**Kick-off: wind-up tin robot that walks**

Adult collectors keep asking our shops for a space robot in the old tin style, one that walks across a desk and then stands on a shelf. We have none in the range. We want a wind-up tin toy robot, 50,000 a year.

What it has to do:

- Walk, not roll: the feet lift in turn, and one winding carries it at least 0.4 m across a table.
- Stay upright while it walks, on the level and down a 2 degree slope.
- Look like a comic-book robot: square head with a face, instruments on the chest, claws and an aerial.
- Have arms that swing as it walks. The owner can set the forearms and claws, and they stay where they are put.

Limits:

- Standing with its arms down, at any point of a stride, it fits a display case 65 mm wide, 50 mm deep and 135 mm high.
- On the shelf, no winding part may stick out of the body.
- It weighs no more than 110 g, everything included.
- The winding parts bear 0.064 N m from the owner's fingers.
- It is used in dry rooms and handled often, so no edge may cut a finger.

How we work:

- We are a tin toy works with small presses and hand benches. Assembly is by hand, so pieces must find their places without jigs that need a skilled fitter.
- Our coating line takes formed pieces only. Nothing can be coated as flat sheet and shaped afterwards, apart from a small closing fold at assembly.

Please come back with a layout, the reasons for it, and a plain statement of any target that you can't meet.

# The design

**What the brief comes down to**

At about 92 g without its key, the toy weighs 0.9 N. Three cases size it: standing on one foot in mid-step, a fully wound spring, and fingers on the key at 64 N mm. I estimate the centre of mass at 52 mm up and 2.9 mm ahead of the legs.

**1. Standing on one foot**

The legs' inner faces lie 6.2 mm from the centre plane. To balance on one plain foot, the body would have to lean at least atan(6.2/52) = 6.8 degrees sideways at every step. Instead, two prongs reach inward from each sole, 5.0 mm past the centre plane. The body can then tip atan(5.0/52) = 5.5 degrees before it falls inward.

The prongs of both feet share the same space but never meet. When the feet are level, they are 9.6 mm apart fore and aft, and a prong is 3.4 mm wide. When they pass, one is 4.8 mm higher, and the sheet is 0.5 mm thick.

**2. Step length against rocking**

Each leg is one stamped strip. Its eye rides on a crank of 2.4 mm throw, and a slot near its top slides on a fixed pin 36 mm above the crankshaft. The foot lifts 4.8 mm, steps 9.6 mm and tilts atan(2.4/36) = 3.8 degrees.

A throw of 1.7 mm would tilt the foot only 2.7 degrees, but its 6.8 mm steps would carry the toy 0.32 m a winding, 0.08 m short. With the guide at 18 mm, that throw would give a 10.2 mm step and enough distance, but 5.4 degrees of tilt. A toy that falls has failed, so I keep the high guide and take the distance from the longer throw.

**3. A spring that fits between the shafts**

The motor lies between two 0.5 mm steel plates, 11.2 mm apart, with the legs just outside them. The mainspring is 6 x 0.2 mm hardened strip. Tight, it gives 1350 MPa x 6 x 0.2² / 6 = 54 N mm. Lugs cage it at 9.9 mm radius, because the crankshaft's surface is 10.0 mm from the arbor's axis. That caps the turns: 4.8 in all, of which I count on 3.9 for walking.

A 48-tooth gear drives an 8-leaf pinion on the crankshaft:

- Needed to lift the toy: 0.9 N x 2.4 mm = 2.2 N mm.
- Available: 54/6 = 9 N mm wound and 17/6 = 2.8 N mm at the end, before friction.

**4. Holding the pace**

With that surplus the toy would bolt. A second shaft takes its own drive from the main gear and turns an eight-tooth star wheel 37/8 times faster. The star rocks a weighted pallet on two pins, and the weight's inertia sets the pace. I aim to hold the cranks under 80 rpm. A rubbing brake is simpler, but its drag changes with oil and wear.

**5. Winding without a handle on the shelf**

A fixed key that clears the arm would reach 43 mm from the centre plane and make the toy about 72 mm wide, over the 65 mm limit. So the key comes off, and the arbor's 2.8 mm square ends 2 mm inside the body's side. At 64 N mm the square sees 4.81 x 64 / 2.8³ = 14 MPa. The key's lobes are 14 mm apart, so each finger pushes 4.6 N.

A springy disc on the arbor has two clicks that drop into windows in the main gear. They slip past during winding and drive the gear afterwards.

**6. A body that closes with tabs**

A folded box would need no draw dies, but it leaves square corners and four open seams. I choose front and back halves drawn from 0.3 mm steel with 2 mm edges. The torso is 44 x 53 x 28.6 mm.

Shells are tinned and lacquered after forming, and only the tabs are folded later. The torso's slots leave 0.1 mm on each side of a tab. Slotted plates tie the torso's tabs at the shoulders and between the legs. Tongues on the torso lock the neck, and the head's front rim laps 0.7 mm over its back half.

**7. Arms that swing and hold a pose**

The upper arms hang loose on collars, pressed onto a 2 mm rod through the body. At elbow and wrist, a curved washer presses the plates apart with 10 N. With friction of 0.15 at 1.9 mm radius, it holds 2.9 N mm. Forearm and claw, held out level, need about 0.4 N mm.

**Making the pieces**

- Plates, gears, pallet, legs, arms, key: stamped from DC01 sheet, 0.5 to 1.5 mm; leg covers, clips and bottom plate from 0.3 mm. Folds go in the blank, so leg, sole and prongs are one piece.
- Shells, feet and ear caps: drawn from 0.3 mm DC01.
- Pinion shafts: brass C260, headed, with leaves cut in one with the shaft. Thin wheels sit on squares and are staked. Guide pin and arm rivets are headed from the same brass.
- Arbor, spindle, rod, pallet pins and weight: cold-headed steel wire. Press fits are on knurls, up to a stop.
- Cranks: sintered steel filled with oil. The two flats on the crankshaft face opposite ways, so the cranks only fit half a turn apart.
- Shoulder collars: turned brass.
- Mainspring, ratchet disc and antenna: spring steel.
- Bought: four curved washers, 2.2 x 5.5 mm.
- Cables and hoses: none.

**Assembly**

1. Lay the motor frame in a nest. Push in the spring, then the arbor with its gear and ratchet.
2. Stand the other shafts in the nest's holes. Their upper ends differ in height, so the cover finds them one at a time. Fold the frame's tabs over it.
3. Join each leg to its cover, foot and crank. The press tool that is to set its prongs at this point isn't made yet. Slide them on and rivet cranks and guide washers.
4. Press in the shoulder rod, fit the back shell and fold the motor's tabs behind its wall.
5. Close the head with the antenna and ear caps, lay it in, add the front shell, then clips and bottom plate.
6. Rivet the arms and press their collars on.
7. Oil, wind and try the walk, for now truing the prongs by hand.

Folded tabs are not meant to be reopened, so service is oil through the key hole and leg openings.

**Check against the brief**

| Target | Verdict |
|---|---|
| 65 x 50 x 135 mm | Met: 56.5 wide over the collars, 46.8 deep at full stride, 120.2 high at the top of a step |
| 110 g | Met on paper at about 96 g with key; to be weighed |
| Feet lift | Met: 4.8 mm |
| 0.4 m a winding | Not shown yet. Without friction, 3.9 turns x 6 x 2 steps x 9.6 mm = 0.45 m. Lifting takes 2.2 of the 2.8 N mm that the spring has at the end, before friction, so it may stop sooner (3.5 turns still make 0.40 m). Friction in motor and legs must be worked out and a full run tested; if the toy stops short of 0.4 m, the spring or the gear ratio must change |
| Upright, level and 2 degrees down | To be tested. At rest, the centre of mass stays 12.3 - 2.9 - 4.8 = 4.6 mm behind the front supports; the slope takes 1.8 mm. Whether the feet's tilt of 3.8 degrees upsets the balance, only walking will show |
| 0.064 N m winding | Met on paper in arbor and key: twisting puts 3 x 64 / (13 x 0.8²) = 23 MPa on the key's open tube, and the grip bends at 81 MPa at worst, while DC01 yields at 140 MPa or more. The key's weld and the spring's hooks are to be tested, and the strength of clicks and gear teeth worked out |
| Nothing sticks out | Met with the key off |
| Face, chest instruments, claws, aerial | Met: face and instruments are embossed, claws and aerial are pieces of their own |
| Arms swing as it walks | To be tested: they hang loose, and only the toy's rocking moves them |
| Arms hold a pose | Met by calculation: 2.9 against 0.4 N mm |
| No cutting edges | To be tested by hand on coated pieces |
| 50,000 a year, hand benches, coating after forming | **Missed** in one step: coats follow forming, and small folds, rivets and press fits close the toy by hand, but truing the prongs takes practice. A hand-press tool with a fixed stop must set them level with the foot's tabs instead. The stop's height, which must allow for the sheet springing back, has to be found on the first legs |

Weak spots, of which I accept only the arm over the key hole and the missing stop lever:

- The right arm hangs over the key hole and has to be lifted aside to wind.
- No slip clutch protects the motor if someone forces the key the wrong way. Clicks and gear teeth can then see 64 + 54 = 118 N mm at the arbor. Their strength must be worked out, and if it falls short, a clutch has to go in.
- There is no stop lever; the toy runs until it is held or has run down.
- Until the press tool works, the prongs are trued by hand at the walking test, which takes some practice. That misses the brief, so the tool has to come before release.
- The governor's pace is an estimate until a motor runs. If the cranks pass 80 rpm, the pallet needs a heavier weight.

The model below still has prongs trued by hand, so it can't be released as it stands.

design.py (build123d, millimetres) builds the pieces and their assembly, and ends with product, the parts list, where each made piece names the folder of its shop programs. Its other words: bodies: what moves as one, the first standing still; joins: how the copies of a body hold; joints: a tree, each at 0 in the pose drawn; loops: pins that close a linkage; couples: gears, screws, belts and cables; followers: pushed along until they touch; springs: their two ends; order: each copy with the way it comes from, and how far; show: about six seconds of the product at work; along: threaded on before the wire is fixed; beside: lies by the product; bends: pressed aside as the other moves; yearly: how many are made in a year; spec: the ratings, loads, sizes and flows of such a product; drives: what moves each axis; balances: it walks, flies, swims or balances. Part 1 of 2:

FILE: design.py
"""Wind-up tin walking robot: clockwork motor, two crank-driven legs, free-swinging plate arms."""
import functools
from math import acos, atan2, cos, degrees, pi, radians, sin, sqrt, tan

from build123d import *


# ---- Sheet and tabs
TIN = 0.3  # tinplate of the shells
PLATE = 0.5  # steel of motor plates, wheels and legs
TIN_BEND = 0.15  # inside radius of a tinplate tab
PLATE_BEND = 0.3
K_FACTOR = 0.38
EDGE_R = 2  # edges of the drawn shells
SKIRT = 5  # how far a drawn form runs on past its rim
TAB_W, TAB_L, TIN_TAB_L = 3, 2.2, 2.7
SLOT_PLAY = 0.1  # on each side of a tab

# ---- Torso. Rows run through the centres of the edge radii: depth, half width, bottom, top, top corner, bottom corner
TORSO_Z = 31
TORSO_ROWS = [(0, 20, 2, 51, 3.2, 0.8), (9.4, 19.3, 2, 50.3, 1.8, 0.8), (12.3, 16.2, 2.4, 46, 0.5, 0.5)]
TORSO_BACK_ROWS = [TORSO_ROWS[0], (11, 19.3, 2, 50.3, 1.8, 0.8), (12.3, 17.9, 2.4, 48.6, 0.6, 0.5)]
TORSO_W, TORSO_H, TORSO_D = TORSO_ROWS[0][1] + EDGE_R, TORSO_ROWS[0][3] + EDGE_R, TORSO_ROWS[-1][0] + EDGE_R
# Raised frames on the chest: centre, size and corner radius of the ridge, its radius and height, and the height of the dial in it
PANEL = dict(at=(0, 17), size=(28, 24), corner=2.6, radius=1.7, rise=0.7)
METER = dict(at=(-8.2, 37), size=(14, 9.4), corner=1.4, radius=1.2, rise=0.7, floor=0.4)
GAUGE_AT, GAUGE_D, GAUGE_RIDGE, GAUGE_RISE = (7.7, 37.5), 10.3, 1.3, 0.3
KEY_HOLE_D, ROD_NOTCH_W = 7, 2.4
CLIP_L, CLIP_W = 6, 3
BOTTOM_PLATE, BOTTOM_TAB_X = (11, 14), 2.7  # it locks the seam between the legs
LEG_WAY_X, LEG_WAY_Y = (5.8, 15), 9.2  # opening for a leg: from and to across, half its length

# ---- Head
HEAD_Z = 85.4
HEAD_ROWS = [(0, 12.8, 2, 23, 1, 0.4), (7.6, 12.8, 2, 22.8, 2, 0.4), (11.6, 11, 2.2, 20.4, 0.8, 0.4)]
HEAD_BACK_ROWS = [HEAD_ROWS[0], (10.4, 12.8, 2, 23, 1, 0.4), (11.6, 11.8, 2.2, 22, 0.6, 0.4)]
HEAD_W, HEAD_H, HEAD_D = HEAD_ROWS[0][1] + EDGE_R, HEAD_ROWS[0][3] + EDGE_R, HEAD_ROWS[-1][0] + EDGE_R
LAP_L, FLARE_H, FLARE_OUT = 0.7, 1.2, 0.6  # the front half's rim flares, and laps over the back half, which it centres
NECK_W, NECK_D, NECK_L, NECK_R = 10.7, 10, 4.2, 1.2  # half width, half depth, length, edge radius
TONGUE_W, TONGUE_L = 10.6, 1.3  # the torso's tongue that locks the neck
NECK_SLOT_Y, NECK_SLOT_H = -2.25, 0.4  # the slanting, lacquered tongue fills it
EYE_X, EYE_Y, EYE_D, EYE_RISE = 6.8, 15.6, 8.2, 0.8
NOSE_Y, NOSE_W, NOSE_H, NOSE_RISE = 9.6, 6, 5, 0.9
MOUTH = dict(at=(0, 5.6), size=(18.6, 2.8), corner=1, radius=0.9, rise=0.35)
EAR_Y, EAR_D, EAR_H, EAR_TOP_D, DIMPLE_D, DIMPLE_H = 12, 11, 1.9, 9, 6, 0.5
EAR_TAB_ANGLE, EAR_TAB_L = 28, 1.5  # a straight blade, slanted in through the neck, folds these tabs
WIRE_D, COIL_D, COIL_PITCH, COIL_TURNS, WIRE_BEND = 0.4, 7.4, 1.25, 19, 1
TAIL_Y, TAIL_END, HOOK_L = 3, 13.6, 1  # the antenna's tails hook into the head under the ear caps

# ---- Arms
SHOULDER = (-1.4, 75.6)  # y, z
ROD_D, ROD_POINT, ARM_X, ARM_T, ARM_ROUND = 2, 0.3, 23.5, 0.8, 0.4
ROD_STOP_D, ROD_STOP_L = 3, 0.8  # the rod is pressed in up to this bead
WASHER_D, WASHER_BORE, WASHER_T = 5.5, 2.2, 0.5  # curved washer between the plates at elbow and wrist, drawn flat at its fitted height
UPPER_L, UPPER_W, FORE_L, FORE_W = 17, 13.5, 13, 12.5
CLAW_D, CLAW_OFFSET, JAW_W, JAW_AT = 18.5, 4.5, 4.4, 9.5
COLLAR_D, COLLAR_L = 5.3, 3.9
SPIGOT_D, LIP_D, LIP_H = 3.2, 4, 0.35  # the collar's seat for the arm
COLLAR_GRIP = (0.4, 3)  # from the collar's inner face: where its bore starts to bite, and the floor that the rod stops on
RIVET_D, RIVET_HEAD_D, RIVET_HEAD_H, RIVET_ROUND, RIVET_BORE = 2, 3.5, 0.35, 0.3, 1.2
ARM_POSE = {"right": (1, -7, 167), "left": (4, -3, 18)}  # shoulder, elbow, wrist

# ---- Legs and feet
LEG_X, LEG_Y, LEG_L = 6.2, 3.8, 36.1  # inner face, centre line, crank pin to the top of the sole
LEG_W, FLANGE_H, FLANGE_Z = 11, 2.2, 1.5
# The front flange ends above the crank, clear of the arbor; the rear one grows to a spine and runs to the top
FLANGE_TOP, SPINE_FROM, SPINE_H, SHANK_FRONT, LEG_EYE_R = 3.5, -4, 3.2, 1.8, 5.4  # from the crank pin
CHEEK_FRONT, CHEEK_FROM, LEG_TOP = 2.8, 18, 40.6  # the shank widens again round its slots
EYE_COLLAR_H, PIVOT_WAY_W, LEG_PILOT_D, LEG_PILOT_AT = 0.8, 3, 1.6, 10  # the eye's drawn collar, the way for the pallet's pivot, the die's pilot hole
COVER_X, COVER_Z, COVER_R, COVER_TAB_Z = 14.3, (7.5, 31.5), 1, 17
FOOT_X = 15
FOOT_ROWS = [(0, 6.7, -16.5, 16.5, 1.1, 1.1), (0.9, 6.7, -16.5, 16.5, 1.1, 1.1), (7.4, 4, -8.4, 8.4, 0.6, 0.6)]
FOOT_W, FOOT_L, FOOT_H = FOOT_ROWS[0][1] + EDGE_R, FOOT_ROWS[0][3] + EDGE_R, FOOT_ROWS[-1][0] + EDGE_R
SOLE_R = 3.6
INNER_TAB_Y, OUTER_TAB_Y = 8, 11.5  # the foot stands on its four tabs and the tips of its prongs
PRONG_Y, PRONG_W, PRONG_L = 12.3, 3.4, 11.2
PRONG_DROP = 1.5  # degrees; the tips reach the floor with the foot's tabs, and are trued at the walking test

# ---- Clockwork
MODULE, MAIN_TEETH, SECOND_TEETH, PINION_TEETH = 0.4, 48, 37, 8
SHIFT, BACKLASH, PINION_OD = 0.3, 0.05, 4.15
FIRST_CENTRES = MODULE * (MAIN_TEETH + PINION_TEETH) / 2
SECOND_CENTRES = MODULE * (SECOND_TEETH + PINION_TEETH) / 2
THROW, GUIDE_RISE = 2.4, 36  # the high guide keeps the soles within 3.8 degrees of level, so that the steps don't rock the toy over
ARBOR = (-2, 47.5)  # y, z of each axis
SECOND_WAY, ESCAPE_WAY, PALLET_WAY, PALLET_CENTRES = 102, 90, -17, 8.5
CRANK_WAY = -degrees(acos((LEG_Y - ARBOR[0]) / FIRST_CENTRES))


def polar(radius, angle, about=(0, 0)):
    return about[0] + radius * cos(radians(angle)), about[1] + radius * sin(radians(angle))


CRANK = polar(FIRST_CENTRES, CRANK_WAY, ARBOR)
SECOND = polar(FIRST_CENTRES, SECOND_WAY, ARBOR)
ESCAPE = polar(SECOND_CENTRES, ESCAPE_WAY, SECOND)
PALLET = polar(PALLET_CENTRES, PALLET_WAY, ESCAPE)
GUIDE = (LEG_Y, CRANK[1] + GUIDE_RISE)
STRIDE_ANGLE = degrees(atan2(THROW, GUIDE_RISE))
MOTOR_X, END_FLOAT = 5.6, 0.15  # inner faces of the side plates
SHAFT_D, PIVOT_D, GUIDE_D, RUN_PLAY = 1.6, 1.2, 2, 0.1
# The pivots' right ends stand in the assembly nest. Their left ends are pointed, and so long that they find the cover one after the other.
NEST_END, PIVOT_ENDS, POINT_D, POINT_L = -8, {"arbor": 9.4, "second": 8.9, "escape": 7.9, "pallet": 7.3}, 0.4, 0.7
# Every press fit is on a straight knurl, up to a shoulder. A seat slides over the plain wire and only the crests bite, so that thin hubs don't crack.
# A knurl at a shaft's end is rolled on a reduced end, up to the wire's size, and so passes the plates.
SLIDE, KNURL_RISE, END_BITE, KNURL_L = 0.05, 0.14, 0.1, 1.5  # knurls are drawn plain, at their crests
# The pinions are cut on their brass shafts, whose barrels lie under the roots. A wheel sits on a square, staked against its pinion.
BARREL_D, WHEEL_SQUARE, WHEEL_SQUARE_R, WHEEL_STAKE_D, WHEEL_STAKE_H = 2.4, 1.9, 0.4, 2.7, 0.25
CRANK_JOURNAL_D, CRANK_FLAT, CRANK_RIVET_D, CRANK_RIVET_H = 2, 0.5, 2.8, 0.4  # the flat's distance from the axis
SHEAVE_X, SHEAVE_D, SHEAVE_L, SHEAVE_FLANGE_D, SHEAVE_FLANGE_L = 6.3, 8, 1.4, 8.8, 1.2
MAIN_X, MAIN_T, SECOND_X, STAR_X = 1.2, 0.8, 2.9, 1.6  # where each wheel's right face lies
PINION_X, ESCAPE_PINION_END = 1, 3.8
SQUARE, SQUARE_R, SQUARE_POINT, ARBOR_END, KEY_STOP = 2.8, 0.3, 0.7, -20, -10  # the winding square
JOURNAL_D, HUB_D, ARBOR_SHANK_D, ARBOR_PIVOT_D = 3.8, 6, 2.4, 1.8
GEAR_SEAT_D, RATCHET_SQUARE, STAKE_H = 4.4, 3.2, 0.4
SPRING_W, SPRING_T, SPRING_X, HOOK_R = 6, 0.2, -5.3, 0.5
SPRING_INNER, SPRING_HALVES = 3.3, 29  # as the toy has run down; 4.8 turns more bring it tight on the hub
CURL_HALVES = 2  # the innermost turn is curled shut on the hub, and keeps the hook in its slot when the spring is let down
SPRING_TORQUE = 54  # N mm when tight: 1350 MPa in every working coil, 73% of the strip's strength
RATCHET_D, RATCHET_T, CLICK_AT, CLICK_W, CLICK_ROOT, CLICK_TIP, CLICK_RAMP, CLICK_ANGLE = 16, 0.2, 5.3, 1.8, 4, -2.2, 2.8, 9
WINDOWS, WINDOW_WALLS = 6, (4.1, 6.9)  # the outer wall lies beyond the circle that a click's corner sweeps
STAR_TEETH, STAR_R, STAR_ROOT_R = 8, 5.7, 4
PALLET_T, PALLET_X, PALLET_HUB_R, PALLET_STOP_D, PALLET_STOP_L = 1.5, -0.6, 2.3, 2.6, 0.6
WEIGHT_AT, WEIGHT_R, WEIGHT_L, WEIGHT_SHANK_D = polar(6.5, -33), 4, 4.4, 4  # its inertia holds the crank under 80 rpm, below the pace at which the toy rocks
PIN_AT, PIN_L, PALLET_SWING = 5.9, 3.05, 12  # the pallet's pins span one and a half teeth
PALLET_PINS = [polar(PIN_AT, s * 1.5 * 180 / STAR_TEETH, (-PALLET_CENTRES, 0)) for s in (1, -1)]
FRAME_FRONT, FRAME_BACK, FRAME_BOTTOM, FRAME_TOP = -12.6, TORSO_D - TIN, 32.5, 79
STRAP_W, STRAP_TAB_W, STRAP_TAB_L = 5, 2.5, 1.8
STRAPS = [((FRAME_FRONT, 54.5), 180), ((FRAME_BACK, 54.5), 0), ((-6.5, FRAME_BOTTOM), -90), ((-6.5, FRAME_TOP), 90)]
GUARD_R, GUARD_W, GUARD_H, GUARD_WAYS = 9.9, 2.4, 4, (-80, 0, 80)  # lugs that cage the let-down spring, with the front strap
MOTOR_TAB_Z = (42, 70)
MOTOR_SLOT = (PLATE + PLATE_BEND + 0.05, TAB_W + 2 * SLOT_PLAY)
MOTOR_SLOTS = [(s * (MOTOR_X - PLATE_BEND + MOTOR_SLOT[0] / 2), z - TORSO_Z) for s in (1, -1) for z in MOTOR_TAB_Z]
GUIDE_PILLAR_D, GUIDE_WASHER_D, GUIDE_TAIL_D, PEEN_D, PEEN_H = 2.8, 4, 1.5, 2.3, 0.4
LEG_PLAY = 0.25  # between side plate and guide washer; it keeps the prongs off the other foot

# ---- Key
KEY_T, KEY_BEND, KEY_PLAY, KEY_STEM, FORK_L = 0.8, 0.4, 0.15, 22, 2.5  # stem and bow are two pieces, as no folded neck bears the torque
LOBE_D, LOBE_PITCH, LOBE_AT, LOBE_HOLE_D = 9.6, 14, 6.5, 3
KEY_LIES = (6, 18, 0)


# ---- Shapes that several pieces share
def faceted(rows):
    """A solid of flat faces through eight-cornered rows."""
    rings = [[(w, y0 + b, z), (w, y1 - c, z), (w - c, y1, z), (c - w, y1, z), (-w, y1 - c, z), (-w, y0 + b, z), (b - w, y0, z), (w - b, y0, z)] for z, w, y0, y1, c, b in rows]
    sides = [[p[i - 1], p[i], q[i], q[i - 1]] for p, q in zip(rings, rings[1:]) for i in range(8)]
    return Solid(Shell([Face(Wire.make_polygon(ring)) for ring in (rings[0], rings[-1], *sides)])).fix().clean()


def drawn_form(rows, inset):
    """The form of a drawn shell, `inset` under its outer face; its walls run on below the rim at z = 0."""
    past = SKIRT / rows[1][0]
    below = tuple(a + (a - b) * past for a, b in zip(rows[0], rows[1]))
    return offset(faceted([below, *rows[1:]]), EDGE_R - inset, kind=Kind.ARC, mode=Mode.PRIVATE).solid()


def ridge(face, inset, at, size, corner, radius, rise, floor=0):
    """A round bead that frames a panel on the face at height `face`; the panel is raised by `floor`."""
    panel = Face(Wire.make_rect(*size, Plane((*at, face + rise - radius))))
    panel = panel.fillet_2d(corner, panel.vertices())
    path = panel.outer_wire()
    bead = Solid.sweep(Face(Wire.make_circle(radius - inset, Plane(path @ 0, z_dir=path % 0))), path)
    return bead + Solid.extrude(panel, (0, 0, radius - rise + floor - inset)) if floor else bead


def allowance(t, angle, radius):
    return radians(abs(angle)) * (radius + K_FACTOR * t)


def folded(flat, t, base, bends):
    """Folds a flat blank. A bend is (from, to, angle, inside radius); what lies left of its line turns up."""
    lines = []
    for start, end, angle, radius in bends:
        along, width = Vector(end) - Vector(start), allowance(t, angle, radius)
        frame = Plane((Vector(start) + Vector(end)) / 2, x_dir=along.normalized(), z_dir=(0, 0, 1))
        lines.append((frame, Face.make_rect(along.length, width, frame), width, angle, radius))
    blank = flat.faces()[0]
    panels = blank.cut(*[line[1] for line in lines]).faces() if lines else [blank]
    holding = lambda point: next(p for p in panels if p.is_inside(point))
    todo, solids = [(holding(Vector(base)), Location())], []
    while todo:
        panel, place = todo.pop()
        solids.append(Solid.extrude(panel, (0, 0, t)).moved(place))
        for frame, zone, width, angle, radius in lines:
            spans = [frame.to_local_coords(f).bounding_box() for f in ShapeList(blank.intersect(zone).faces())]
            if not panel.is_inside(frame.from_local_coords((spans[0].center().X, -width / 2 - 0.01, 0))):
                continue
            pivot = Axis((0, -width / 2, t + radius if angle > 0 else -radius), (1 if angle > 0 else -1, 0, 0))
            for span in spans:
                section = Face.make_rect(span.size.X, t, Plane((span.center().X, -width / 2, t / 2), x_dir=(1, 0, 0), z_dir=(0, -1, 0)))
                solids.append(Solid.revolve(section, abs(angle), pivot).moved(place * frame.location))
            turn = Pos(pivot.position) * Rot(angle, 0, 0) * Pos(-pivot.position) * Pos(0, -width, 0)
            child = holding(frame.from_local_coords((spans[0].center().X, width / 2 + 0.01, 0)))
            todo.append((child, place * frame.location * turn * frame.location.inverse()))
    return solids[0].fuse(*solids[1:], tol=1e-5).clean() if lines else solids[0]


def bend_line(at, heading, width, t, angle, radius):
    """The bend of a tab or flange that points along `heading` and starts to curve at `at`."""
    middle = polar(allowance(t, angle, radius) / 2, heading, at)
    return polar(width / 2, heading + 90, middle), polar(width / 2, heading - 90, middle), angle, radius


def tongue(length, width, at=(0, 0), heading=0, corner=1):
    """A tab with round corners that runs from `at` along `heading`."""
    with BuildSketch(mode=Mode.PRIVATE) as tab:
        Rectangle(length, width, align=(Align.MIN, Align.CENTER))
        fillet(tab.vertices().group_by(Axis.X)[-1], corner)
    return tab.sketch.moved(Location((*at, 0), heading))


@functools.cache
def tin_tab(neck, bends):
    """A shell's tab along +x from the origin, `neck` long up to its first bend; a quarter turn for each of `bends`."""
    quarter = allowance(TIN, 90, TIN_BEND)
    turn = [bend_line((neck, 0), 0, TAB_W, TIN, 90 * bends, TIN_BEND)] if bends else []
    return folded(tongue(neck + quarter + TIN_TAB_L, TAB_W, corner=1.2), TIN, (neck / 2, 0), turn)


# ---- Torso
SEAM_TAB_ROOT = 1  # where a seam tab leaves the wall


def seam_tab(closed):
    """It stands out from the rim, passes through a slotted clip with its twin, and is folded back."""
    return tin_tab(SEAM_TAB_ROOT - TIN - TIN_BEND, 2 if closed else 1)


def seam_tab_planes():
    """On the inside of the wall at each seam tab: x toward the rim, z outward."""
    _, w, _, top, corner, _ = TORSO_ROWS[0]
    shoulders = [(polar(EDGE_R - TIN, a, (s * (w - corner / 2), top - corner / 2)), a) for s, a in ((1, 45), (-1, 135))]
    bottom = [((x, TIN), -90) for x in (BOTTOM_TAB_X, -BOTTOM_TAB_X)]
    return [Plane((*at, SEAM_TAB_ROOT), x_dir=(0, 0, -1), z_dir=(*polar(1, a), 0)) for at, a in shoulders + bottom]


@functools.cache
def torso_form(front, inset):
    with BuildPart() as form:
        add(drawn_form(TORSO_ROWS if front else TORSO_BACK_ROWS, inset))
        if front:
            add([ridge(TORSO_D, inset, **PANEL), ridge(TORSO_D, inset, **METER)])
            with Locations((*GAUGE_AT, TORSO_D + GAUGE_RISE - GAUGE_RIDGE)):
                Torus(GAUGE_D / 2, GAUGE_RIDGE - inset)
    return form.part


def torso_half(front, closed):
    """`closed`: with the seam tabs folded back over their clips."""
    side = 1 if front else -1
    with BuildPart() as half:
        add(torso_form(front, 0))
        add(torso_form(front, TIN), mode=Mode.SUBTRACT)
        split(bisect_by=Plane.XY)
        with BuildSketch(Plane.XZ.offset(-TORSO_H + 3)):  # neck opening with its tongue
            Rectangle(2 * (NECK_W + SLOT_PLAY), 2 * (NECK_D + SLOT_PLAY))
            with Locations((0, NECK_D + SLOT_PLAY)):
                RectangleRounded(TONGUE_W, 2 * TONGUE_L, 0.4, mode=Mode.SUBTRACT)
        extrude(amount=-2 * SKIRT, mode=Mode.SUBTRACT)
        with BuildSketch(Plane.XZ):  # ways for the legs
            with Locations(*[(s * sum(LEG_WAY_X) / 2, -side * LEG_Y) for s in (1, -1)]):
                RectangleRounded(LEG_WAY_X[1] - LEG_WAY_X[0], 2 * LEG_WAY_Y, 0.5)
        extrude(amount=SKIRT, both=True, mode=Mode.SUBTRACT)
        with BuildSketch(Plane.YZ):  # key hole in the right side
            with Locations((ARBOR[1] - TORSO_Z, -side * ARBOR[0])):
                Circle(KEY_HOLE_D / 2)
        extrude(amount=-side * 2 * TORSO_W, mode=Mode.SUBTRACT)
        if front:
            with BuildSketch(Plane.YZ):  # notches for the shoulder rod
                with Locations((SHOULDER[1] - TORSO_Z, 0)):
                    SlotCenterToCenter(-2 * SHOULDER[0], ROD_NOTCH_W, rotation=90)
            extrude(amount=2 * TORSO_W, both=True, mode=Mode.SUBTRACT)
        else:
            with BuildSketch(Plane.XY.offset(TORSO_D)):  # slots for the motor's tabs
                with Locations(*MOTOR_SLOTS):
                    Rectangle(*MOTOR_SLOT)
            extrude(amount=1, both=True, mode=Mode.SUBTRACT)
        for plane in seam_tab_planes():
            with Locations(plane):
                Box(2 * SEAM_TAB_ROOT, TAB_W, 4 * TIN, align=(Align.MIN, Align.CENTER, Align.CENTER), mode=Mode.SUBTRACT)
                add(seam_tab(closed))
    return half.part


def make_torso_front(closed=True):
    return torso_half(True, closed)


def make_torso_back(closed=True):
    return torso_half(False, closed)


SEAM_SLOT = (TAB_W + 2 * SLOT_PLAY, 2 * (TIN + TIN_BEND))


def make_shoulder_clip():
    """A flat slotted plate that ties the two halves' seam tabs together; it does not spring."""
    with BuildPart() as clip:
        with BuildSketch():
            SlotOverall(CLIP_L, CLIP_W)
            RectangleRounded(*SEAM_SLOT, 0.15, mode=Mode.SUBTRACT)
        extrude(amount=TIN)
    return clip.part


def make_bottom_plate():
    with BuildPart() as plate:
        with BuildSketch():
            RectangleRounded(*BOTTOM_PLATE, 2)
            with GridLocations(2 * BOTTOM_TAB_X, 0, 2, 1):
                RectangleRounded(*SEAM_SLOT, 0.15, mode=Mode.SUBTRACT)
        extrude(amount=TIN)
    return plate.part


# ---- Head
EAR_SLOT = (3, 0.8)
EAR_SLOT_Z = EAR_D / 2 + TIN_BEND - EAR_SLOT[1] / 2
TAIL_HOLE_D = 0.6


def flare_form(inset):
    """The cone on the front half's rim; at the seam it stands one sheet off the wall."""
    _, w, bottom, top, corner, heel = HEAD_ROWS[0]
    grown = lambda z, out: (z, w + out, bottom - out, top + out, corner + out * (2 - sqrt(2)), heel + out * (2 - sqrt(2)))
    return drawn_form([grown(0, TIN + 0.05), grown(FLARE_H, 0.05)], inset)


def head_trim(front):
    """What the trimming leaves of a drawn half: the lap runs all round but for the neck."""
    with BuildPart() as kept:
        with Locations((0, -NECK_L, -LAP_L if front else 0)):
            Box(4 * HEAD_W, 2 * HEAD_H, 2 * HEAD_D, align=(Align.CENTER, Align.MIN, Align.MIN))
        Box(2 * (NECK_W + TIN), 3 * NECK_L, 2 * LAP_L, align=(Align.CENTER, Align.CENTER, Align.MAX), mode=Mode.SUBTRACT)
    return kept.part


@functools.cache
def head_form(front, inset):
    with BuildPart() as form:
        add(drawn_form(HEAD_ROWS if front else HEAD_BACK_ROWS, inset))
        with BuildPart() as neck:
            with Locations((0, -NECK_L - SKIRT + inset, -SKIRT + inset)):
                Box(2 * (NECK_W - inset), NECK_L + 3 * SKIRT, NECK_D + SKIRT - 2 * inset, align=(Align.CENTER, Align.MIN, Align.MIN))
            fillet(neck.edges().filter_by(Axis.Y).group_by(Axis.Z)[-1], NECK_R - inset)
        if front:
            add(flare_form(inset))
            with BuildPart(mode=Mode.PRIVATE) as eye:
                with BuildSketch(Plane.XZ):
                    with BuildLine():
                        rim = (EYE_D / 2 - 0.6 - inset / 4, EYE_RISE / 2)
                        Polyline((0, EYE_RISE), (0, 0), (EYE_D / 2 - inset / 4, 0), rim)
                        TangentArc((0, EYE_RISE), rim, tangent=(1, 0))
                    make_face()
                revolve(axis=Axis.Z)
            with Locations(*[(x, EYE_Y, HEAD_D - inset) for x in (EYE_X, -EYE_X)]):
                add(eye.part)
            with BuildSketch(Plane.XY.offset(HEAD_D - inset)):  # nose
                Polygon((-NOSE_W / 2, NOSE_Y), (NOSE_W / 2, NOSE_Y), (0, NOSE_Y + NOSE_H), align=None)
            with BuildSketch(Plane.XY.offset(HEAD_D - inset + NOSE_RISE)):
                Polygon((-NOSE_W / 12, NOSE_Y + NOSE_H / 4), (NOSE_W / 12, NOSE_Y + NOSE_H / 4), (0, NOSE_Y + NOSE_H / 2.4), align=None)
            loft(ruled=True)
            add(ridge(HEAD_D, inset, **MOUTH))
    return form.part


def head_half(front):
    with BuildPart() as half:
        add(head_form(front, 0))
        add(head_form(front, TIN), mode=Mode.SUBTRACT)
        add(head_trim(front), mode=Mode.INTERSECT)
        with BuildSketch():  # slot for the torso's tongue
            with Locations((0, NECK_SLOT_Y)):
                Rectangle(TONGUE_W + 2 * SLOT_PLAY, NECK_SLOT_H)
        extrude(amount=HEAD_D, mode=Mode.SUBTRACT)
        with BuildSketch(Plane.YZ):  # slots for the ear caps
            with Locations((EAR_Y, EAR_SLOT_Z)):
                Rectangle(*EAR_SLOT)
        extrude(amount=2 * HEAD_W, both=True, mode=Mode.SUBTRACT)
        with BuildSketch(Plane.YZ):  # hole for the antenna's hook
            with Locations((TAIL_END, TAIL_Y)):
                Circle(TAIL_HOLE_D / 2)
        extrude(amount=-2 * HEAD_W, mode=Mode.SUBTRACT)
    return half.part


def make_head_front():
    return head_half(True)


def make_head_back():
    return head_half(False)


@functools.cache
def ear_form(inset):
    r, top, dimple = EAR_D / 2, EAR_TOP_D / 2, DIMPLE_D / 2
    with BuildPart() as form:
        with BuildSketch(Plane.XZ) as half:
            Polygon((0, -SKIRT), (r, -SKIRT), (r, EAR_H / 2.5), (top, EAR_H), (dimple, EAR_H), (dimple - 2 * DIMPLE_H, EAR_H - DIMPLE_H), (0, EAR_H - DIMPLE_H), align=None)
            fillet([v for v in half.vertices() if v.X > 0 and v.Y > 0], 0.9)
            mirror(about=Plane.YZ)
            if inset:
                offset(amount=-inset)
            split(bisect_by=Plane.YZ)
        revolve(axis=Axis.Z)
    return form.part


def make_ear_cap(closed=True):
    """It lies on the head's lap, over the antenna's tail."""
    r, inside = EAR_D / 2, -FLARE_OUT - TIN
    with BuildPart() as cap:
        add(ear_form(0))
        add(ear_form(TIN), mode=Mode.SUBTRACT)
        split(bisect_by=Plane.XY)
        for way in (0, 180):  # tabs, folded outward inside the head
            with BuildSketch(Plane.XZ.rotated((0, 0, way - EAR_TAB_ANGLE / 2))) as tab:
                if closed:
                    tip = r + TIN_BEND + EAR_TAB_L
                    Polygon((r, 0), (r - TIN, 0), (r - TIN, inside - TIN), (tip, inside - TIN), (tip, inside), (r, inside), align=None)
                    fillet(rims(tab, 2 * r, inside), TIN_BEND)
                    fillet(rims(tab, 2 * (r - TIN), inside - TIN), TIN_BEND + TIN)
                else:
                    with Locations((r, 0)):
                        Rectangle(TIN, allowance(TIN, 90, TIN_BEND) + EAR_TAB_L + 0.2 - inside - TIN_BEND, align=Align.MAX)
            revolve(axis=Axis.Z, revolution_arc=EAR_TAB_ANGLE)
    return cap.part


TAIL_X = HEAD_W + WIRE_D / 2
COIL_BOTTOM = HEAD_H + FLARE_OUT + WIRE_D / 2


def make_antenna():
    """Its origin lies under the middle of the coil, on the wire's centre line."""
    half, drop = COIL_PITCH * COIL_TURNS / 2, TAIL_END - COIL_BOTTOM
    with BuildPart() as antenna:
        for s in (1, -1):
            with BuildLine() as tail:
                FilletPolyline((s * half, 0, 0), (s * half, s * TAIL_Y, 0), (s * TAIL_X, s * TAIL_Y, 0), (s * TAIL_X, s * TAIL_Y, drop), (s * (TAIL_X - WIRE_BEND - HOOK_L), s * TAIL_Y, drop), radius=WIRE_BEND)
            with BuildSketch(Plane((s * half, 0, 0), z_dir=(0, 1, 0))):
                Circle(WIRE_D / 2)
            sweep(path=tail.wires()[0])
        turn = Edge.make_helix(COIL_PITCH, COIL_PITCH, COIL_D / 2).moved(Plane((-half, 0, COIL_D / 2), x_dir=(0, 0, -1), z_dir=(1, 0, 0)).location)
        loop = Solid.sweep(Face(Wire.make_circle(WIRE_D / 2, Plane((-half, 0, 0), z_dir=(0, 1, 0)))), turn, is_frenet=True)
        with Locations(*[(k * COIL_PITCH, 0, 0) for k in range(COIL_TURNS)]):
            add(loop)
    return antenna.part


# ---- Arms
def arm_outline(length, width, first_hole):
    with BuildSketch(mode=Mode.PRIVATE) as outline:
        with Locations((0, -length / 2)):
            SlotCenterToCenter(length, width, rotation=90)
        Circle(first_hole / 2, mode=Mode.SUBTRACT)
        with Locations((0, -length)):
            Circle((RIVET_D + RUN_PLAY) / 2, mode=Mode.SUBTRACT)
    return outline.sketch


def outer_rim(plate):
    """The edges round an arm plate's outer face."""
    return plate.faces().sort_by(Axis.Z)[-1].outer_wire().edges()


def make_upper_arm():
    with BuildPart() as arm:
        extrude(arm_outline(UPPER_L, UPPER_W, SPIGOT_D + 2 * RUN_PLAY), ARM_T)
        fillet(outer_rim(arm), ARM_ROUND)
    return arm.part


def make_forearm():
    with BuildPart() as arm:
        extrude(arm_outline(FORE_L, FORE_W, RIVET_D + RUN_PLAY), ARM_T)
        fillet(outer_rim(arm), ARM_ROUND)
    return arm.part


def make_claw():
    with BuildPart() as claw:
        with BuildSketch() as outline:
            with Locations((0, -CLAW_OFFSET)):
                Circle(CLAW_D / 2)
            with Locations((0, -JAW_AT - CLAW_D / 2)):
                SlotCenterToCenter(CLAW_D, JAW_W, rotation=90, mode=Mode.SUBTRACT)
            fillet(outline.vertices().group_by(Axis.Y)[0], 0.5)
            Circle((RIVET_D + RUN_PLAY) / 2, mode=Mode.SUBTRACT)
        extrude(amount=ARM_T)
        fillet(outer_rim(claw), ARM_ROUND)
    return claw.part


def turned(steps, bore=0):
    """Half the section of a round piece from (diameter, from, to) steps."""
    with BuildSketch(mode=Mode.PRIVATE) as half:
        for d, start, end in steps:
            with Locations((bore / 2, start)):
                Rectangle((d - bore) / 2, end - start, align=Align.MIN)
    return half.sketch


def rims(half, d, *heights):
    """The corners of a half section at that diameter and those heights."""
    return [v for v in half.vertices() if abs(v.X - d / 2) < 1e-6 and any(abs(v.Y - z) < 1e-6 for z in heights)]


def make_arm_rivet(closed=True):
    """A brass eyelet; its flange bears on z = 0 and its far end is rolled over."""
    grip, roll = 2 * ARM_T + WASHER_T, RIVET_HEAD_H * (RIVET_HEAD_D**2 - RIVET_BORE**2) / (RIVET_D**2 - RIVET_BORE**2) * 0.93
    with BuildPart() as rivet:
        with BuildSketch(Plane.XZ) as half:
            tail = (RIVET_HEAD_D, grip, grip + RIVET_HEAD_H) if closed else (RIVET_D, grip, grip + roll)
            add(turned([(RIVET_HEAD_D, -RIVET_HEAD_H, 0), (RIVET_D, 0, grip), tail], RIVET_BORE))
            fillet(rims(half, RIVET_HEAD_D, -RIVET_HEAD_H, grip + RIVET_HEAD_H), RIVET_ROUND)
            if closed:
                fillet(rims(half, RIVET_BORE, grip + RIVET_HEAD_H), RIVET_ROUND)
        revolve(axis=Axis.Z)
    return rivet.part


def make_spring_washer():
    with BuildPart() as washer:
        with BuildSketch():
            Circle(WASHER_D / 2)
            Circle(WASHER_BORE / 2, mode=Mode.SUBTRACT)
        extrude(amount=WASHER_T)
    return washer.part


COLLAR_BORE, COLLAR_PILOT_D, SPIGOT_L, EDGE_BREAK = ROD_D - END_BITE, ROD_D + RUN_PLAY, ARM_T + 0.15, 0.2


def make_shoulder_collar(closed=True):
    """A closed cap. Its spigot carries the upper arm, and is peened over behind it with play left; only its thick body bites on the rod."""
    stock = LIP_H * (LIP_D**2 - COLLAR_PILOT_D**2) / (SPIGOT_D**2 - COLLAR_PILOT_D**2)
    with BuildPart() as collar:
        with BuildSketch(Plane.XZ) as half:
            lip = (LIP_D, -SPIGOT_L - LIP_H, -SPIGOT_L) if closed else (SPIGOT_D, -SPIGOT_L - stock, -SPIGOT_L)
            add(turned([(COLLAR_D, 0, COLLAR_L), (SPIGOT_D, -SPIGOT_L, 0), lip]))
            add(turned([(COLLAR_PILOT_D, lip[1], COLLAR_GRIP[0]), (COLLAR_BORE, *COLLAR_GRIP)]), mode=Mode.SUBTRACT)
            chamfer(rims(half, COLLAR_D, COLLAR_L) + rims(half, COLLAR_PILOT_D, lip[1]), EDGE_BREAK)
        revolve(axis=Axis.Z)
    return collar.part


COLLAR_X = ARM_X + ARM_T + 0.05
ROD_END = COLLAR_X + COLLAR_GRIP[1]
PLATE_X = MOTOR_X + PLATE  # outer faces of the side plates
ROD_SEAT = (-PLATE_X, KNURL_L - PLATE_X)


def make_shoulder_rod():
    with BuildPart() as rod:
        with BuildSketch(Plane.XZ) as half:
            add(turned([(ROD_D, -ROD_END, ROD_END), (ROD_STOP_D, -PLATE_X - ROD_STOP_L, -PLATE_X), (ROD_D + KNURL_RISE, *ROD_SEAT)]))
            chamfer(rims(half, ROD_D, -ROD_END, ROD_END), ROD_POINT)
        revolve(axis=Axis.Z)
    return rod.part


# ---- Legs
WEB = LEG_W / 2 - PLATE - PLATE_BEND  # half the flat between the flanges
FOOT_TAB_NOTCH = TIN + TIN_BEND + 0.1
SOLE_ROOT = PLATE + PLATE_BEND  # the sole's flat starts this far outside the leg's inner face
COVER_W = LEG_W - 2 * PLATE
LEG_EYE_D = SHEAVE_D + RUN_PLAY


def leg_blank(rear):
    """y runs up from the crank pin, and `rear` is the sign of x toward the heel; sole and prongs lie in one blank with the leg."""
    quarter = allowance(PLATE, 90, PLATE_BEND)
    ankle = -LEG_L + PLATE_BEND
    inner = ankle - quarter + SOLE_ROOT  # the sole's inner edge
    width = 2 * (FOOT_X - LEG_X)
    low, unfolded = FLANGE_Z - LEG_L, WEB + quarter - SOLE_ROOT
    with BuildSketch() as blank:
        with Locations((0, inner - width / 2)):
            RectangleRounded(2 * FOOT_L + 0.2, width, SOLE_R)
        with Locations((0, inner)):
            RectangleRounded(2 * INNER_TAB_Y + TAB_W + 0.4, 2 * SOLE_ROOT + 1, 0.3, mode=Mode.SUBTRACT)
        with Locations(*[(s * OUTER_TAB_Y, inner - width) for s in (1, -1)]):
            RectangleRounded(TAB_W + 0.4, 2 * FOOT_TAB_NOTCH, 0.25, mode=Mode.SUBTRACT)
        for s in (1, -1):
            add(tongue(PRONG_L + 1, PRONG_W, (s * PRONG_Y, inner - 1), 90, corner=1.6))
        Rectangle(2 * WEB - 1, -inner + 2, align=(Align.CENTER, Align.MAX))
        spine = unfolded + SPINE_H
        for front, back, start, end in ((unfolded + FLANGE_H, unfolded + FLANGE_H, low, FLANGE_TOP), (SHANK_FRONT, spine, SPINE_FROM, LEG_TOP), (CHEEK_FRONT, spine, CHEEK_FROM, LEG_TOP)):
            with Locations((rear * (back - front) / 2, (start + end) / 2)):
                RectangleRounded(front + back, end - start, 0.6)
        Circle(LEG_EYE_R)
        Circle(LEG_EYE_D / 2, mode=Mode.SUBTRACT)
        with Locations((0, LEG_PILOT_AT)):
            Circle(LEG_PILOT_D / 2, mode=Mode.SUBTRACT)
        with Locations((0, PALLET[1] - CRANK[1])):
            SlotCenterToCenter(2 * THROW, PIVOT_WAY_W, rotation=90, mode=Mode.SUBTRACT)
        with Locations((0, GUIDE_RISE)):
            SlotCenterToCenter(2 * THROW + 0.6, GUIDE_D + RUN_PLAY, rotation=90, mode=Mode.SUBTRACT)
        with Locations(*[(s * (WEB + quarter / 2), COVER_TAB_Z - LEG_L) for s in (1, -1)]):
            RectangleRounded(quarter + 0.6, TAB_W + 2 * SLOT_PLAY, 0.25, mode=Mode.SUBTRACT)
    flanges = [bend_line((s * WEB, (low + top) / 2), 90 - 90 * s, top - low, PLATE, 90, PLATE_BEND) for s, top in ((rear, LEG_TOP), (-rear, FLANGE_TOP))]
    prongs = [bend_line((s * PRONG_Y, inner + 0.2), 90, PRONG_W, PLATE, -PRONG_DROP, 2) for s in (1, -1)]
    return blank.sketch, PLATE, (0, -10), [*flanges, *prongs, bend_line((0, ankle), -90, 2 * WEB - 1, PLATE, 90, PLATE_BEND)]


def leg_plate(rear):
    """A collar is drawn outward from the eye, so that the leg has a long bearing on its crank."""
    with BuildPart() as leg:
        add(folded(*leg_blank(rear)))
        with BuildSketch(Plane.XY.offset(PLATE)):
            Circle((LEG_EYE_D + PLATE) / 2)
            Circle(LEG_EYE_D / 2, mode=Mode.SUBTRACT)
        extrude(amount=EYE_COLLAR_H)
    return leg.part


def make_right_leg():
    return leg_plate(-1)


def make_left_leg():
    return leg_plate(1)


def leg_cover_blank(closed=True):
    """The outer face lies on z = 0; the walls fold up and their tabs fold toward each other."""
    flat, quarter = COVER_W / 2 - TIN - COVER_R, allowance(TIN, 90, COVER_R)
    wall = flat + quarter - TIN - COVER_R + COVER_X - LEG_X  # where a wall would reach the leg's inner face
    low, high = (z - COVER_TAB_Z for z in COVER_Z)
    with BuildSketch() as blank:
        with Locations((0, (low + high) / 2)):
            RectangleRounded(2 * (wall - SOLE_ROOT), high - low, 0.5)
        for way in (0, 180):
            add(tongue(wall - TIN_BEND + allowance(TIN, 90, TIN_BEND) + TAB_L, TAB_W, heading=way, corner=1.2))
    bends = [bend_line((s * flat, (low + high) / 2), way, high - low, TIN, 90, COVER_R) for s, way in ((1, 0), (-1, 180))]
    tabs = [bend_line((s * (wall - TIN_BEND), 0), way, TAB_W, TIN, 90, TIN_BEND) for s, way in ((1, 0), (-1, 180))]
    return blank.sketch, TIN, (0, 0), bends + tabs * closed


def make_leg_cover(closed=True):
    with BuildPart() as cover:
        add(folded(*leg_cover_blank(closed)))
    return cover.part


@functools.cache
def foot_form(inset):
    return drawn_form(FOOT_ROWS, inset)


FOOT_NOTCH = (COVER_X + 0.3 - FOOT_X, LEG_W + 0.4)  # how far across the leg's notch reaches, its length


def foot_tabs(closed):
    """Two on each side; they fold under the sole."""
    tab = tin_tab(PLATE - TIN_BEND, int(closed))
    return [Plane((s * FOOT_W, k * y, 0), x_dir=(0, 0, -1), z_dir=(-s, 0, 0)).location * tab for s, y in ((1, OUTER_TAB_Y), (-1, INNER_TAB_Y)) for k in (1, -1)]


def make_foot(closed=True):
    """The inner side, with the notch for the leg, is toward -x."""
    with BuildPart() as foot:
        add(foot_form(0))
        add(foot_form(TIN), mode=Mode.SUBTRACT)
        split(bisect_by=Plane.XY)
        with BuildSketch():
            with Locations((FOOT_NOTCH[0], 0)):
                RectangleRounded(2 * FOOT_W, FOOT_NOTCH[1], 0.4, align=(Align.MAX, Align.CENTER))
        extrude(amount=2 * FOOT_H, mode=Mode.SUBTRACT)
        add(foot_tabs(closed))
    return foot.part


# ---- Clockwork
def plate_outline():
    """Both side plates: x runs fore and aft, y up; the tabs at the back pass through the torso."""
    with BuildSketch(mode=Mode.PRIVATE) as outline:
        with Locations((FRAME_FRONT, FRAME_BOTTOM)):
            Rectangle(FRAME_BACK - FRAME_FRONT, FRAME_TOP - FRAME_BOTTOM, align=Align.MIN)
        fillet(outline.vertices(), 2)
        for z in MOTOR_TAB_Z:
            add(tongue(1 + allowance(PLATE, 90, PLATE_BEND) + TAB_L, TAB_W, (FRAME_BACK - 1, z)))
        for at, d in ((CRANK, CRANK_JOURNAL_D), (SECOND, PIVOT_D), (ESCAPE, PIVOT_D), (PALLET, PIVOT_D)):
            with Locations(at):
                Circle((d + RUN_PLAY) / 2, mode=Mode.SUBTRACT)
    return outline.sketch


def motor_tab_bends(angle):
    return [bend_line((FRAME_BACK + TIN - PLATE_BEND, z), 0, TAB_W, PLATE, angle, PLATE_BEND) for z in MOTOR_TAB_Z]


def motor_frame_blank(closed=True):
    """The right side plate. Four straps fold across to the cover; three lanced lugs cage the spring."""
    quarter, corner = allowance(PLATE, 90, PLATE_BEND), PLATE + PLATE_BEND
    strap = quarter + 2 * MOTOR_X - PLATE_BEND
    bends, tabs = [], motor_tab_bends(90)
    with BuildSketch() as blank:
        add(plate_outline())
        for at, way in STRAPS:
            root = polar(-corner, way, at)
            with Locations(Location((*at, 0), way)):
                RectangleRounded(2 * corner + 1, STRAP_W + 1.6, 0.3, mode=Mode.SUBTRACT)
            add(tongue(strap + 1, STRAP_W, polar(-1, way, root), way, corner=0.25))
            add(tongue(strap + PLATE - PLATE_BEND + quarter + STRAP_TAB_L, STRAP_TAB_W, root, way))
            bends.append(bend_line(root, way, STRAP_W, PLATE, 90, PLATE_BEND))
            tabs.append(bend_line(polar(strap + PLATE - PLATE_BEND, way, root), way, STRAP_TAB_W, PLATE, 90, PLATE_BEND))
        for way in GUARD_WAYS:
            root, length = polar(GUARD_R + corner, way, ARBOR), quarter + GUARD_H - PLATE_BEND
            add(tongue(length + 0.7, GUARD_W + 1.4, root, way + 180, corner=1.2), mode=Mode.SUBTRACT)
            add(tongue(length, GUARD_W, root, way + 180, corner=0.5))
            bends.append(bend_line(root, way + 180, GUARD_W, PLATE, 90, PLATE_BEND))
        for at, d in ((ARBOR, JOURNAL_D + RUN_PLAY), (GUIDE, GUIDE_D + SLIDE), (SHOULDER, ROD_D + SLIDE)):
            with Locations(at):
                Circle(d / 2, mode=Mode.SUBTRACT)
    return blank.sketch, PLATE, (0, 72), bends + tabs * closed


def make_motor_frame(closed=True):
    with BuildPart() as frame:
        add(folded(*motor_frame_blank(closed)))
    return frame.part


def motor_cover_blank(closed=True):
    with BuildSketch() as blank:
        add(plate_outline())
        with Locations(*[Location((*at, 0), way) for at, way in STRAPS]):
            Rectangle(2 * (PLATE + PLATE_BEND), STRAP_TAB_W + SLOT_PLAY, mode=Mode.SUBTRACT)
        for at, d in ((ARBOR, ARBOR_PIVOT_D + RUN_PLAY), (GUIDE, GUIDE_D + SLIDE), (SHOULDER, ROD_D + SLIDE)):
            with Locations(at):
                Circle(d / 2, mode=Mode.SUBTRACT)
    return blank.sketch, PLATE, (0, 72), motor_tab_bends(-90) * closed


def make_motor_cover(closed=True):
    with BuildPart() as cover:
        add(folded(*motor_cover_blank(closed)))
    return cover.part


SHOULDER_X = MOTOR_X - END_FLOAT  # shafts end against the plates here
HUB_END, RATCHET_X, LEAD_IN = MAIN_X - 0.05, MAIN_X + MAIN_T + 0.05, 0.3
SPRING_SLOT = (GEAR_SEAT_D / 2, HOOK_R - SPRING_T / 2, 0.5)  # floor, driving wall, width; it opens at the hub's end, where the hook slides in


def square_area(across, corner):
    return across**2 - (4 - pi) * corner**2


def staking_stock(d, height, core, across, corner):
    """How far a square stands out of its wheel, to make a ring of that size round the `core`."""
    return height * (d**2 - core**2) / (4 / pi * square_area(across, corner) - core**2)


def point_pivots(half, d, *ends):
    """Points the pivots of a half section."""
    for z in ends:
        way = 1 if z > 0 else -1
        with BuildSketch(mode=Mode.PRIVATE) as tip:
            Polygon((POINT_D / 2, z), (d / 2, z - way * POINT_L), (d / 2, z), align=None)
        half = half - tip.sketch
    return half


RATCHET_END = RATCHET_X + RATCHET_T
RATCHET_STOCK = staking_stock(GEAR_SEAT_D, STAKE_H, ARBOR_SHANK_D, RATCHET_SQUARE, SQUARE_R)


def make_arbor(closed=True):
    """Cold-formed in one from steel wire: winding square, journals, the spring's hub, and seats for gear and ratchet."""
    with BuildPart() as arbor:
        with BuildSketch(Plane.XZ) as half:
            steps = [(JOURNAL_D, ARBOR_END, 0), (HUB_D, -SHOULDER_X, HUB_END), (GEAR_SEAT_D, 0, RATCHET_X), (ARBOR_SHANK_D, 0, SHOULDER_X), (ARBOR_PIVOT_D, 0, PIVOT_ENDS["arbor"])]
            add(point_pivots(turned(steps), ARBOR_PIVOT_D, PIVOT_ENDS["arbor"]))
            if closed:
                add(turned([(GEAR_SEAT_D, RATCHET_END, RATCHET_END + STAKE_H)]))
            chamfer(rims(half, HUB_D, -SHOULDER_X), LEAD_IN)
            chamfer(rims(half, JOURNAL_D, ARBOR_END), SQUARE_POINT)
        revolve(axis=Axis.Z)
        with BuildSketch(Plane.XY.offset(KEY_STOP)):
            Circle(JOURNAL_D)
            RectangleRounded(SQUARE, SQUARE, SQUARE_R, mode=Mode.SUBTRACT)
        extrude(amount=ARBOR_END - KEY_STOP, mode=Mode.SUBTRACT)
        with BuildSketch():
            RectangleRounded(RATCHET_SQUARE, RATCHET_SQUARE, SQUARE_R)
        extrude(amount=RATCHET_END + (0 if closed else RATCHET_STOCK))
        with Locations((*SPRING_SLOT[:2], -SHOULDER_X)):
            Box(HUB_D, SPRING_SLOT[2], HUB_END + SHOULDER_X, align=Align.MIN, mode=Mode.SUBTRACT)
    return arbor.part


ANCHOR = (FRAME_FRONT + PLATE / 2 - ARBOR[0], STRAPS[0][0][1] + STRAP_W / 2 - ARBOR[1] - sqrt((HOOK_R - SPRING_T / 2) ** 2 - PLATE**2 / 4))
OUTER_HOOK_L, INNER_HOOK_L = 2.5, SPRING_INNER - HOOK_R - SPRING_SLOT[0] - 0.05
SPRING_OUTER, INNER_TIP = -ANCHOR[0] - HOOK_R, (SPRING_INNER - HOOK_R - INNER_HOOK_L, HOOK_R)
# Where the coils cross the x axis, from the outside in
SPRING_CROSSINGS = [(-1) ** (k + 1) * (SPRING_OUTER - k * (SPRING_OUTER - SPRING_INNER) / SPRING_HALVES) for k in range(SPRING_HALVES + 1)]
SPRING_CROSSINGS[-2] = -(HUB_D + SPRING_T) / 2  # the curl bears on the hub, opposite the hook


def make_mainspring():
    """The outer end hooks over the front strap; the inner end is curled round the hub and lies in its slot."""
    (x, y), inner = ANCHOR, SPRING_INNER - HOOK_R
    with BuildPart() as spring:
        with BuildSketch():
            with BuildLine():
                Line((x - HOOK_R, y - OUTER_HOOK_L), (x - HOOK_R, y))
                CenterArc(ANCHOR, HOOK_R, 0, 180)
                Line((x + HOOK_R, y), (x + HOOK_R, 0))
                for a, b in zip(SPRING_CROSSINGS, SPRING_CROSSINGS[1:]):
                    CenterArc(((a + b) / 2, 0), abs(a - b) / 2, 180 if a < 0 else 0, 180)
                CenterArc((inner, 0), HOOK_R, 0, 90)
                Line((inner, HOOK_R), INNER_TIP)
            trace(line_width=SPRING_T)
        extrude(amount=SPRING_W)
    return spring.part


CLICK_SLIT = 0.7


def ratchet_blank():
    """Two springy clicks; their ramps fold down into the main gear's windows."""
    edge = CLICK_AT - CLICK_W / 2 - CLICK_SLIT
    with BuildSketch() as blank:
        Circle(RATCHET_D / 2)
        with PolarLocations(0, 2):
            with Locations((edge, CLICK_ROOT)):
                RectangleRounded(RATCHET_D, RATCHET_D, 0.3, align=(Align.MIN, Align.MAX), mode=Mode.SUBTRACT)
            add(tongue(CLICK_ROOT - CLICK_TIP + 0.3, CLICK_W, (CLICK_AT, CLICK_ROOT + 0.3), -90, corner=0.2))
        RectangleRounded(RATCHET_SQUARE + SLIDE, RATCHET_SQUARE + SLIDE, SQUARE_R, mode=Mode.SUBTRACT)
    ramps = [bend_line((s * CLICK_AT, s * (CLICK_TIP + CLICK_RAMP)), -90 * s, CLICK_W, RATCHET_T, -CLICK_ANGLE, 1) for s in (1, -1)]
    return blank.sketch, RATCHET_T, (0, 4), ramps


def make_ratchet_disc():
    with BuildPart() as disc:
        add(folded(*ratchet_blank()))
    return disc.part

def gear_outline(teeth, shift, tip_r=None):
    """Involute teeth of 20 degrees; one tooth points along +x."""
    pitch_r, pressure = MODULE * teeth / 2, radians(20)
    base_r, root_r, tip_r = pitch_r * cos(pressure), pitch_r + MODULE * (shift - 1.25), tip_r or pitch_r + MODULE * (1 + shift)
    involute = lambda a: tan(a) - a
    half = lambda r: degrees((MODULE * (pi / 2 + 2 * shift * tan(pressure)) - BACKLASH) / (2 * pitch_r) + involute(pressure) - involute(acos(min(base_r / r, 1))))
    start = max(base_r, root_r)
    flank = (start, (start + tip_r) / 2, tip_r)
    with BuildSketch(mode=Mode.PRIVATE) as outline:
        with BuildLine():
            for k in range(teeth):
                a = 360 * k / teeth
                for s in (1, -1):
                    ThreePointArc(*[polar(r, a + s * half(r)) for r in flank])
                    if root_r < start:
                        Line(polar(root_r, a + s * half(start)), polar(start, a + s * half(start)))
                Line(polar(tip_r, a - half(tip_r)), polar(tip_r, a + half(tip_r)))
                Line(polar(root_r, a + half(start)), polar(root_r, a + 360 / teeth - half(start)))
        make_face()
    return outline.sketch


def meshing(turn, way, teeth):
    """How a pinion stands that meshes, toward `way`, with a wheel that is turned by `turn`."""
    return way + 180 + 180 / PINION_TEETH - (turn - way) * teeth / PINION_TEETH


# How the teeth of each wheel stand when the cranks lie level
MAIN_TURN = meshing(0, CRANK_WAY, MAIN_TEETH) * PINION_TEETH / MAIN_TEETH
SECOND_TURN = meshing(MAIN_TURN, SECOND_WAY, MAIN_TEETH)
ESCAPE_TURN = meshing(SECOND_TURN, ESCAPE_WAY, SECOND_TEETH)


def make_main_gear():
    with BuildPart() as gear:
        with BuildSketch():
            add(gear_outline(MAIN_TEETH, -SHIFT), rotation=MAIN_TURN)
            Circle((GEAR_SEAT_D + RUN_PLAY) / 2, mode=Mode.SUBTRACT)
            with PolarLocations(0, WINDOWS):
                with Locations((WINDOW_WALLS[0], CLICK_TIP)):
                    RectangleRounded(WINDOW_WALLS[1] - WINDOW_WALLS[0], CLICK_RAMP + 0.3, 0.25, align=Align.MIN, mode=Mode.SUBTRACT)
        extrude(amount=MAIN_T)
    return gear.part


SEAT_D, CREST_D = SHAFT_D + SLIDE, SHAFT_D + KNURL_RISE
WHEEL_HOLE = (WHEEL_SQUARE + SLIDE, WHEEL_SQUARE + SLIDE, WHEEL_SQUARE_R)
WHEEL_STOCK = staking_stock(WHEEL_STAKE_D, WHEEL_STAKE_H, SHAFT_D, WHEEL_SQUARE, WHEEL_SQUARE_R)
PINIONS = {"crank": (PINION_X, SECOND_X), "second": (PINION_X, SECOND_X), "escape": (STAR_X + PLATE, ESCAPE_PINION_END)}


def make_second_gear():
    with BuildPart() as gear:
        with BuildSketch():
            add(gear_outline(SECOND_TEETH, -SHIFT))
            RectangleRounded(*WHEEL_HOLE, mode=Mode.SUBTRACT)
        extrude(amount=PLATE)
    return gear.part


def pinion_leaves(name):
    start, end = PINIONS[name]
    return extrude(Plane.XY.offset(start) * gear_outline(PINION_TEETH, SHIFT, PINION_OD / 2), end - start, mode=Mode.PRIVATE)


def wheel_pinion(name, way, closed):
    """A shaft with its pinion; the wheel is staked on the face that looks along `way`."""
    face = PINIONS[name][way > 0]
    beyond = face + way * PLATE
    with BuildPart() as shaft:
        with BuildSketch(Plane.XZ):
            steps = [(PIVOT_D, NEST_END, PIVOT_ENDS[name]), (SHAFT_D, -SHOULDER_X, SHOULDER_X), (BARREL_D, *sorted((face, -way * SHOULDER_X)))]
            add(point_pivots(turned(steps), PIVOT_D, NEST_END, PIVOT_ENDS[name]))
            if closed:
                add(turned([(WHEEL_STAKE_D, *sorted((beyond, beyond + way * WHEEL_STAKE_H)))]))
        revolve(axis=Axis.Z)
        add(pinion_leaves(name))
        with BuildSketch(Plane.XY.offset(face)):
            RectangleRounded(WHEEL_SQUARE, WHEEL_SQUARE, WHEEL_SQUARE_R)
        extrude(amount=way * (PLATE + (0 if closed else WHEEL_STOCK)))
    return shaft.part


def make_second_pinion(closed=True):
    return wheel_pinion("second", 1, closed)


def make_escape_pinion(closed=True):
    return wheel_pinion("escape", -1, closed)


def make_escape_wheel():
    with BuildPart() as wheel:
        with BuildSketch() as star:
            Polygon(*[polar(STAR_ROOT_R if k % 2 else STAR_R, PALLET_WAY - ESCAPE_TURN + 180 * k / STAR_TEETH) for k in range(2 * STAR_TEETH)], align=None)
            fillet(star.vertices(), 0.3)
            RectangleRounded(*WHEEL_HOLE, mode=Mode.SUBTRACT)
        extrude(amount=PLATE)
    return wheel.part


def make_pallet():
    """A forked lever with its weight on the tail; the escape wheel's centre lies toward -x."""
    with BuildPart() as pallet:
        with BuildSketch() as lever:
            for at in (*PALLET_PINS, WEIGHT_AT):
                SlotCenterPoint(Vector(at) / 2, at, 2 * PALLET_HUB_R)
            with Locations(WEIGHT_AT):
                Circle(WEIGHT_R)
                Circle((WEIGHT_SHANK_D + SLIDE) / 2, mode=Mode.SUBTRACT)
            fillet([v for v in lever.vertices() if abs(v.Y) < 0.01 and v.X < -PALLET_HUB_R], 0.8)
            with Locations((0, 0), *PALLET_PINS):
                Circle(SEAT_D / 2, mode=Mode.SUBTRACT)
        extrude(amount=PALLET_T)
    return pallet.part


def make_pallet_weight():
    with BuildPart() as weight:
        with BuildSketch(Plane.XZ) as half:
            add(turned([(2 * WEIGHT_R, -WEIGHT_L, 0), (WEIGHT_SHANK_D + KNURL_RISE, 0, PALLET_T)]))
            chamfer(rims(half, 2 * WEIGHT_R, -WEIGHT_L) + rims(half, WEIGHT_SHANK_D + KNURL_RISE, PALLET_T), EDGE_BREAK)
        revolve(axis=Axis.Z)
    return weight.part


def make_pallet_pin():
    with BuildPart() as pin:
        with BuildSketch(Plane.XZ) as half:
            add(turned([(PALLET_STOP_D, -PALLET_STOP_L, 0), (CREST_D, 0, PALLET_T), (SHAFT_D, 0, PIN_L)]))
            chamfer(rims(half, SHAFT_D, PIN_L), 0.15)
        revolve(axis=Axis.Z)
    return pin.part


SPINDLE_SEAT = (PALLET_X, PALLET_X + PALLET_T)


def make_spindle():
    """The pallet is pressed on its knurl, up to the bead."""
    with BuildPart() as spindle:
        with BuildSketch(Plane.XZ):
            steps = [(PIVOT_D, NEST_END, PIVOT_ENDS["pallet"]), (SHAFT_D, -SHOULDER_X, SHOULDER_X), (CREST_D, *SPINDLE_SEAT), (PALLET_STOP_D, SPINDLE_SEAT[1], SPINDLE_SEAT[1] + PALLET_STOP_L)]
            add(point_pivots(turned(steps), PIVOT_D, NEST_END, PIVOT_ENDS["pallet"]))
        revolve(axis=Axis.Z)
    return spindle.part


CRANK_END = SHEAVE_X + SHEAVE_L + SHEAVE_FLANGE_L
CRANK_STOCK = 1.1  # what stands out of a crank, to be riveted over


def crank_seat(play):
    """The section of a crankshaft's end, with its flat toward +x."""
    with BuildSketch(mode=Mode.PRIVATE) as seat:
        Circle((CRANK_JOURNAL_D + play) / 2)
        split(bisect_by=Plane.YZ.offset(CRANK_FLAT + play / 2), keep=Keep.BOTTOM)
    return seat.sketch


def make_crankshaft(closed=True):
    """Its two flats face opposite ways, so that the cranks only go on half a turn apart; each stops where its flat ends."""
    end = CRANK_END + (0 if closed else CRANK_STOCK)
    with BuildPart() as shaft:
        with BuildSketch(Plane.XZ) as half:
            add(turned([(BARREL_D, -SHOULDER_X, SHOULDER_X), (CRANK_JOURNAL_D, -end, end)]))
            if not closed:
                chamfer(rims(half, CRANK_JOURNAL_D, -end, end), LEAD_IN)
        revolve(axis=Axis.Z)
        add(pinion_leaves("crank"))
        for turn in (0, 180):
            with Locations(Rot(0, turn, 0)):
                with Locations((CRANK_FLAT, 0, SHEAVE_X)):
                    Box(CRANK_JOURNAL_D, CRANK_JOURNAL_D, end, align=(Align.MIN, Align.CENTER, Align.MIN), mode=Mode.SUBTRACT)
                if closed:
                    with Locations((0, 0, CRANK_END)):
                        Cylinder(CRANK_RIVET_D / 2, CRANK_RIVET_H, align=(Align.CENTER, Align.CENTER, Align.MIN))
    return shaft.part


def make_crank():
    """An oil-filled eccentric: the leg rides on its sheave, and its flange keeps the leg on."""
    with BuildPart() as crank:
        with BuildSketch(Plane.XZ) as half:
            add(turned([(SHEAVE_D, 0, SHEAVE_L), (SHEAVE_FLANGE_D, SHEAVE_L, SHEAVE_L + SHEAVE_FLANGE_L)]))
            chamfer(rims(half, SHEAVE_D, 0), EDGE_BREAK)
        revolve(axis=Axis.Z)
        with BuildSketch():
            with Locations((THROW, 0)):
                add(crank_seat(SLIDE))
        extrude(amount=SHEAVE_L + SHEAVE_FLANGE_L, mode=Mode.SUBTRACT)
    return crank.part


GUIDE_END = PLATE_X + PLATE + LEG_PLAY
GUIDE_TIP = GUIDE_END + PLATE + PEEN_H * (PEEN_D / GUIDE_TAIL_D) ** 2


def make_guide_pin(closed=True):
    """A pillar between the side plates. Its plain ends guide the legs, and a washer is riveted against the shoulder of each."""
    washer = GUIDE_END + PLATE
    with BuildPart() as pin:
        with BuildSketch(Plane.XZ) as half:
            d, end = (PEEN_D, washer + PEEN_H) if closed else (GUIDE_TAIL_D, GUIDE_TIP)
            add(turned([(GUIDE_PILLAR_D, 0, MOTOR_X), (GUIDE_D, 0, GUIDE_END), (GUIDE_TAIL_D, 0, washer), (d, washer, end)]))
            chamfer(rims(half, d, end), 0.15)
            mirror(about=Plane.XZ)
        revolve(axis=Axis.Z)
    return pin.part
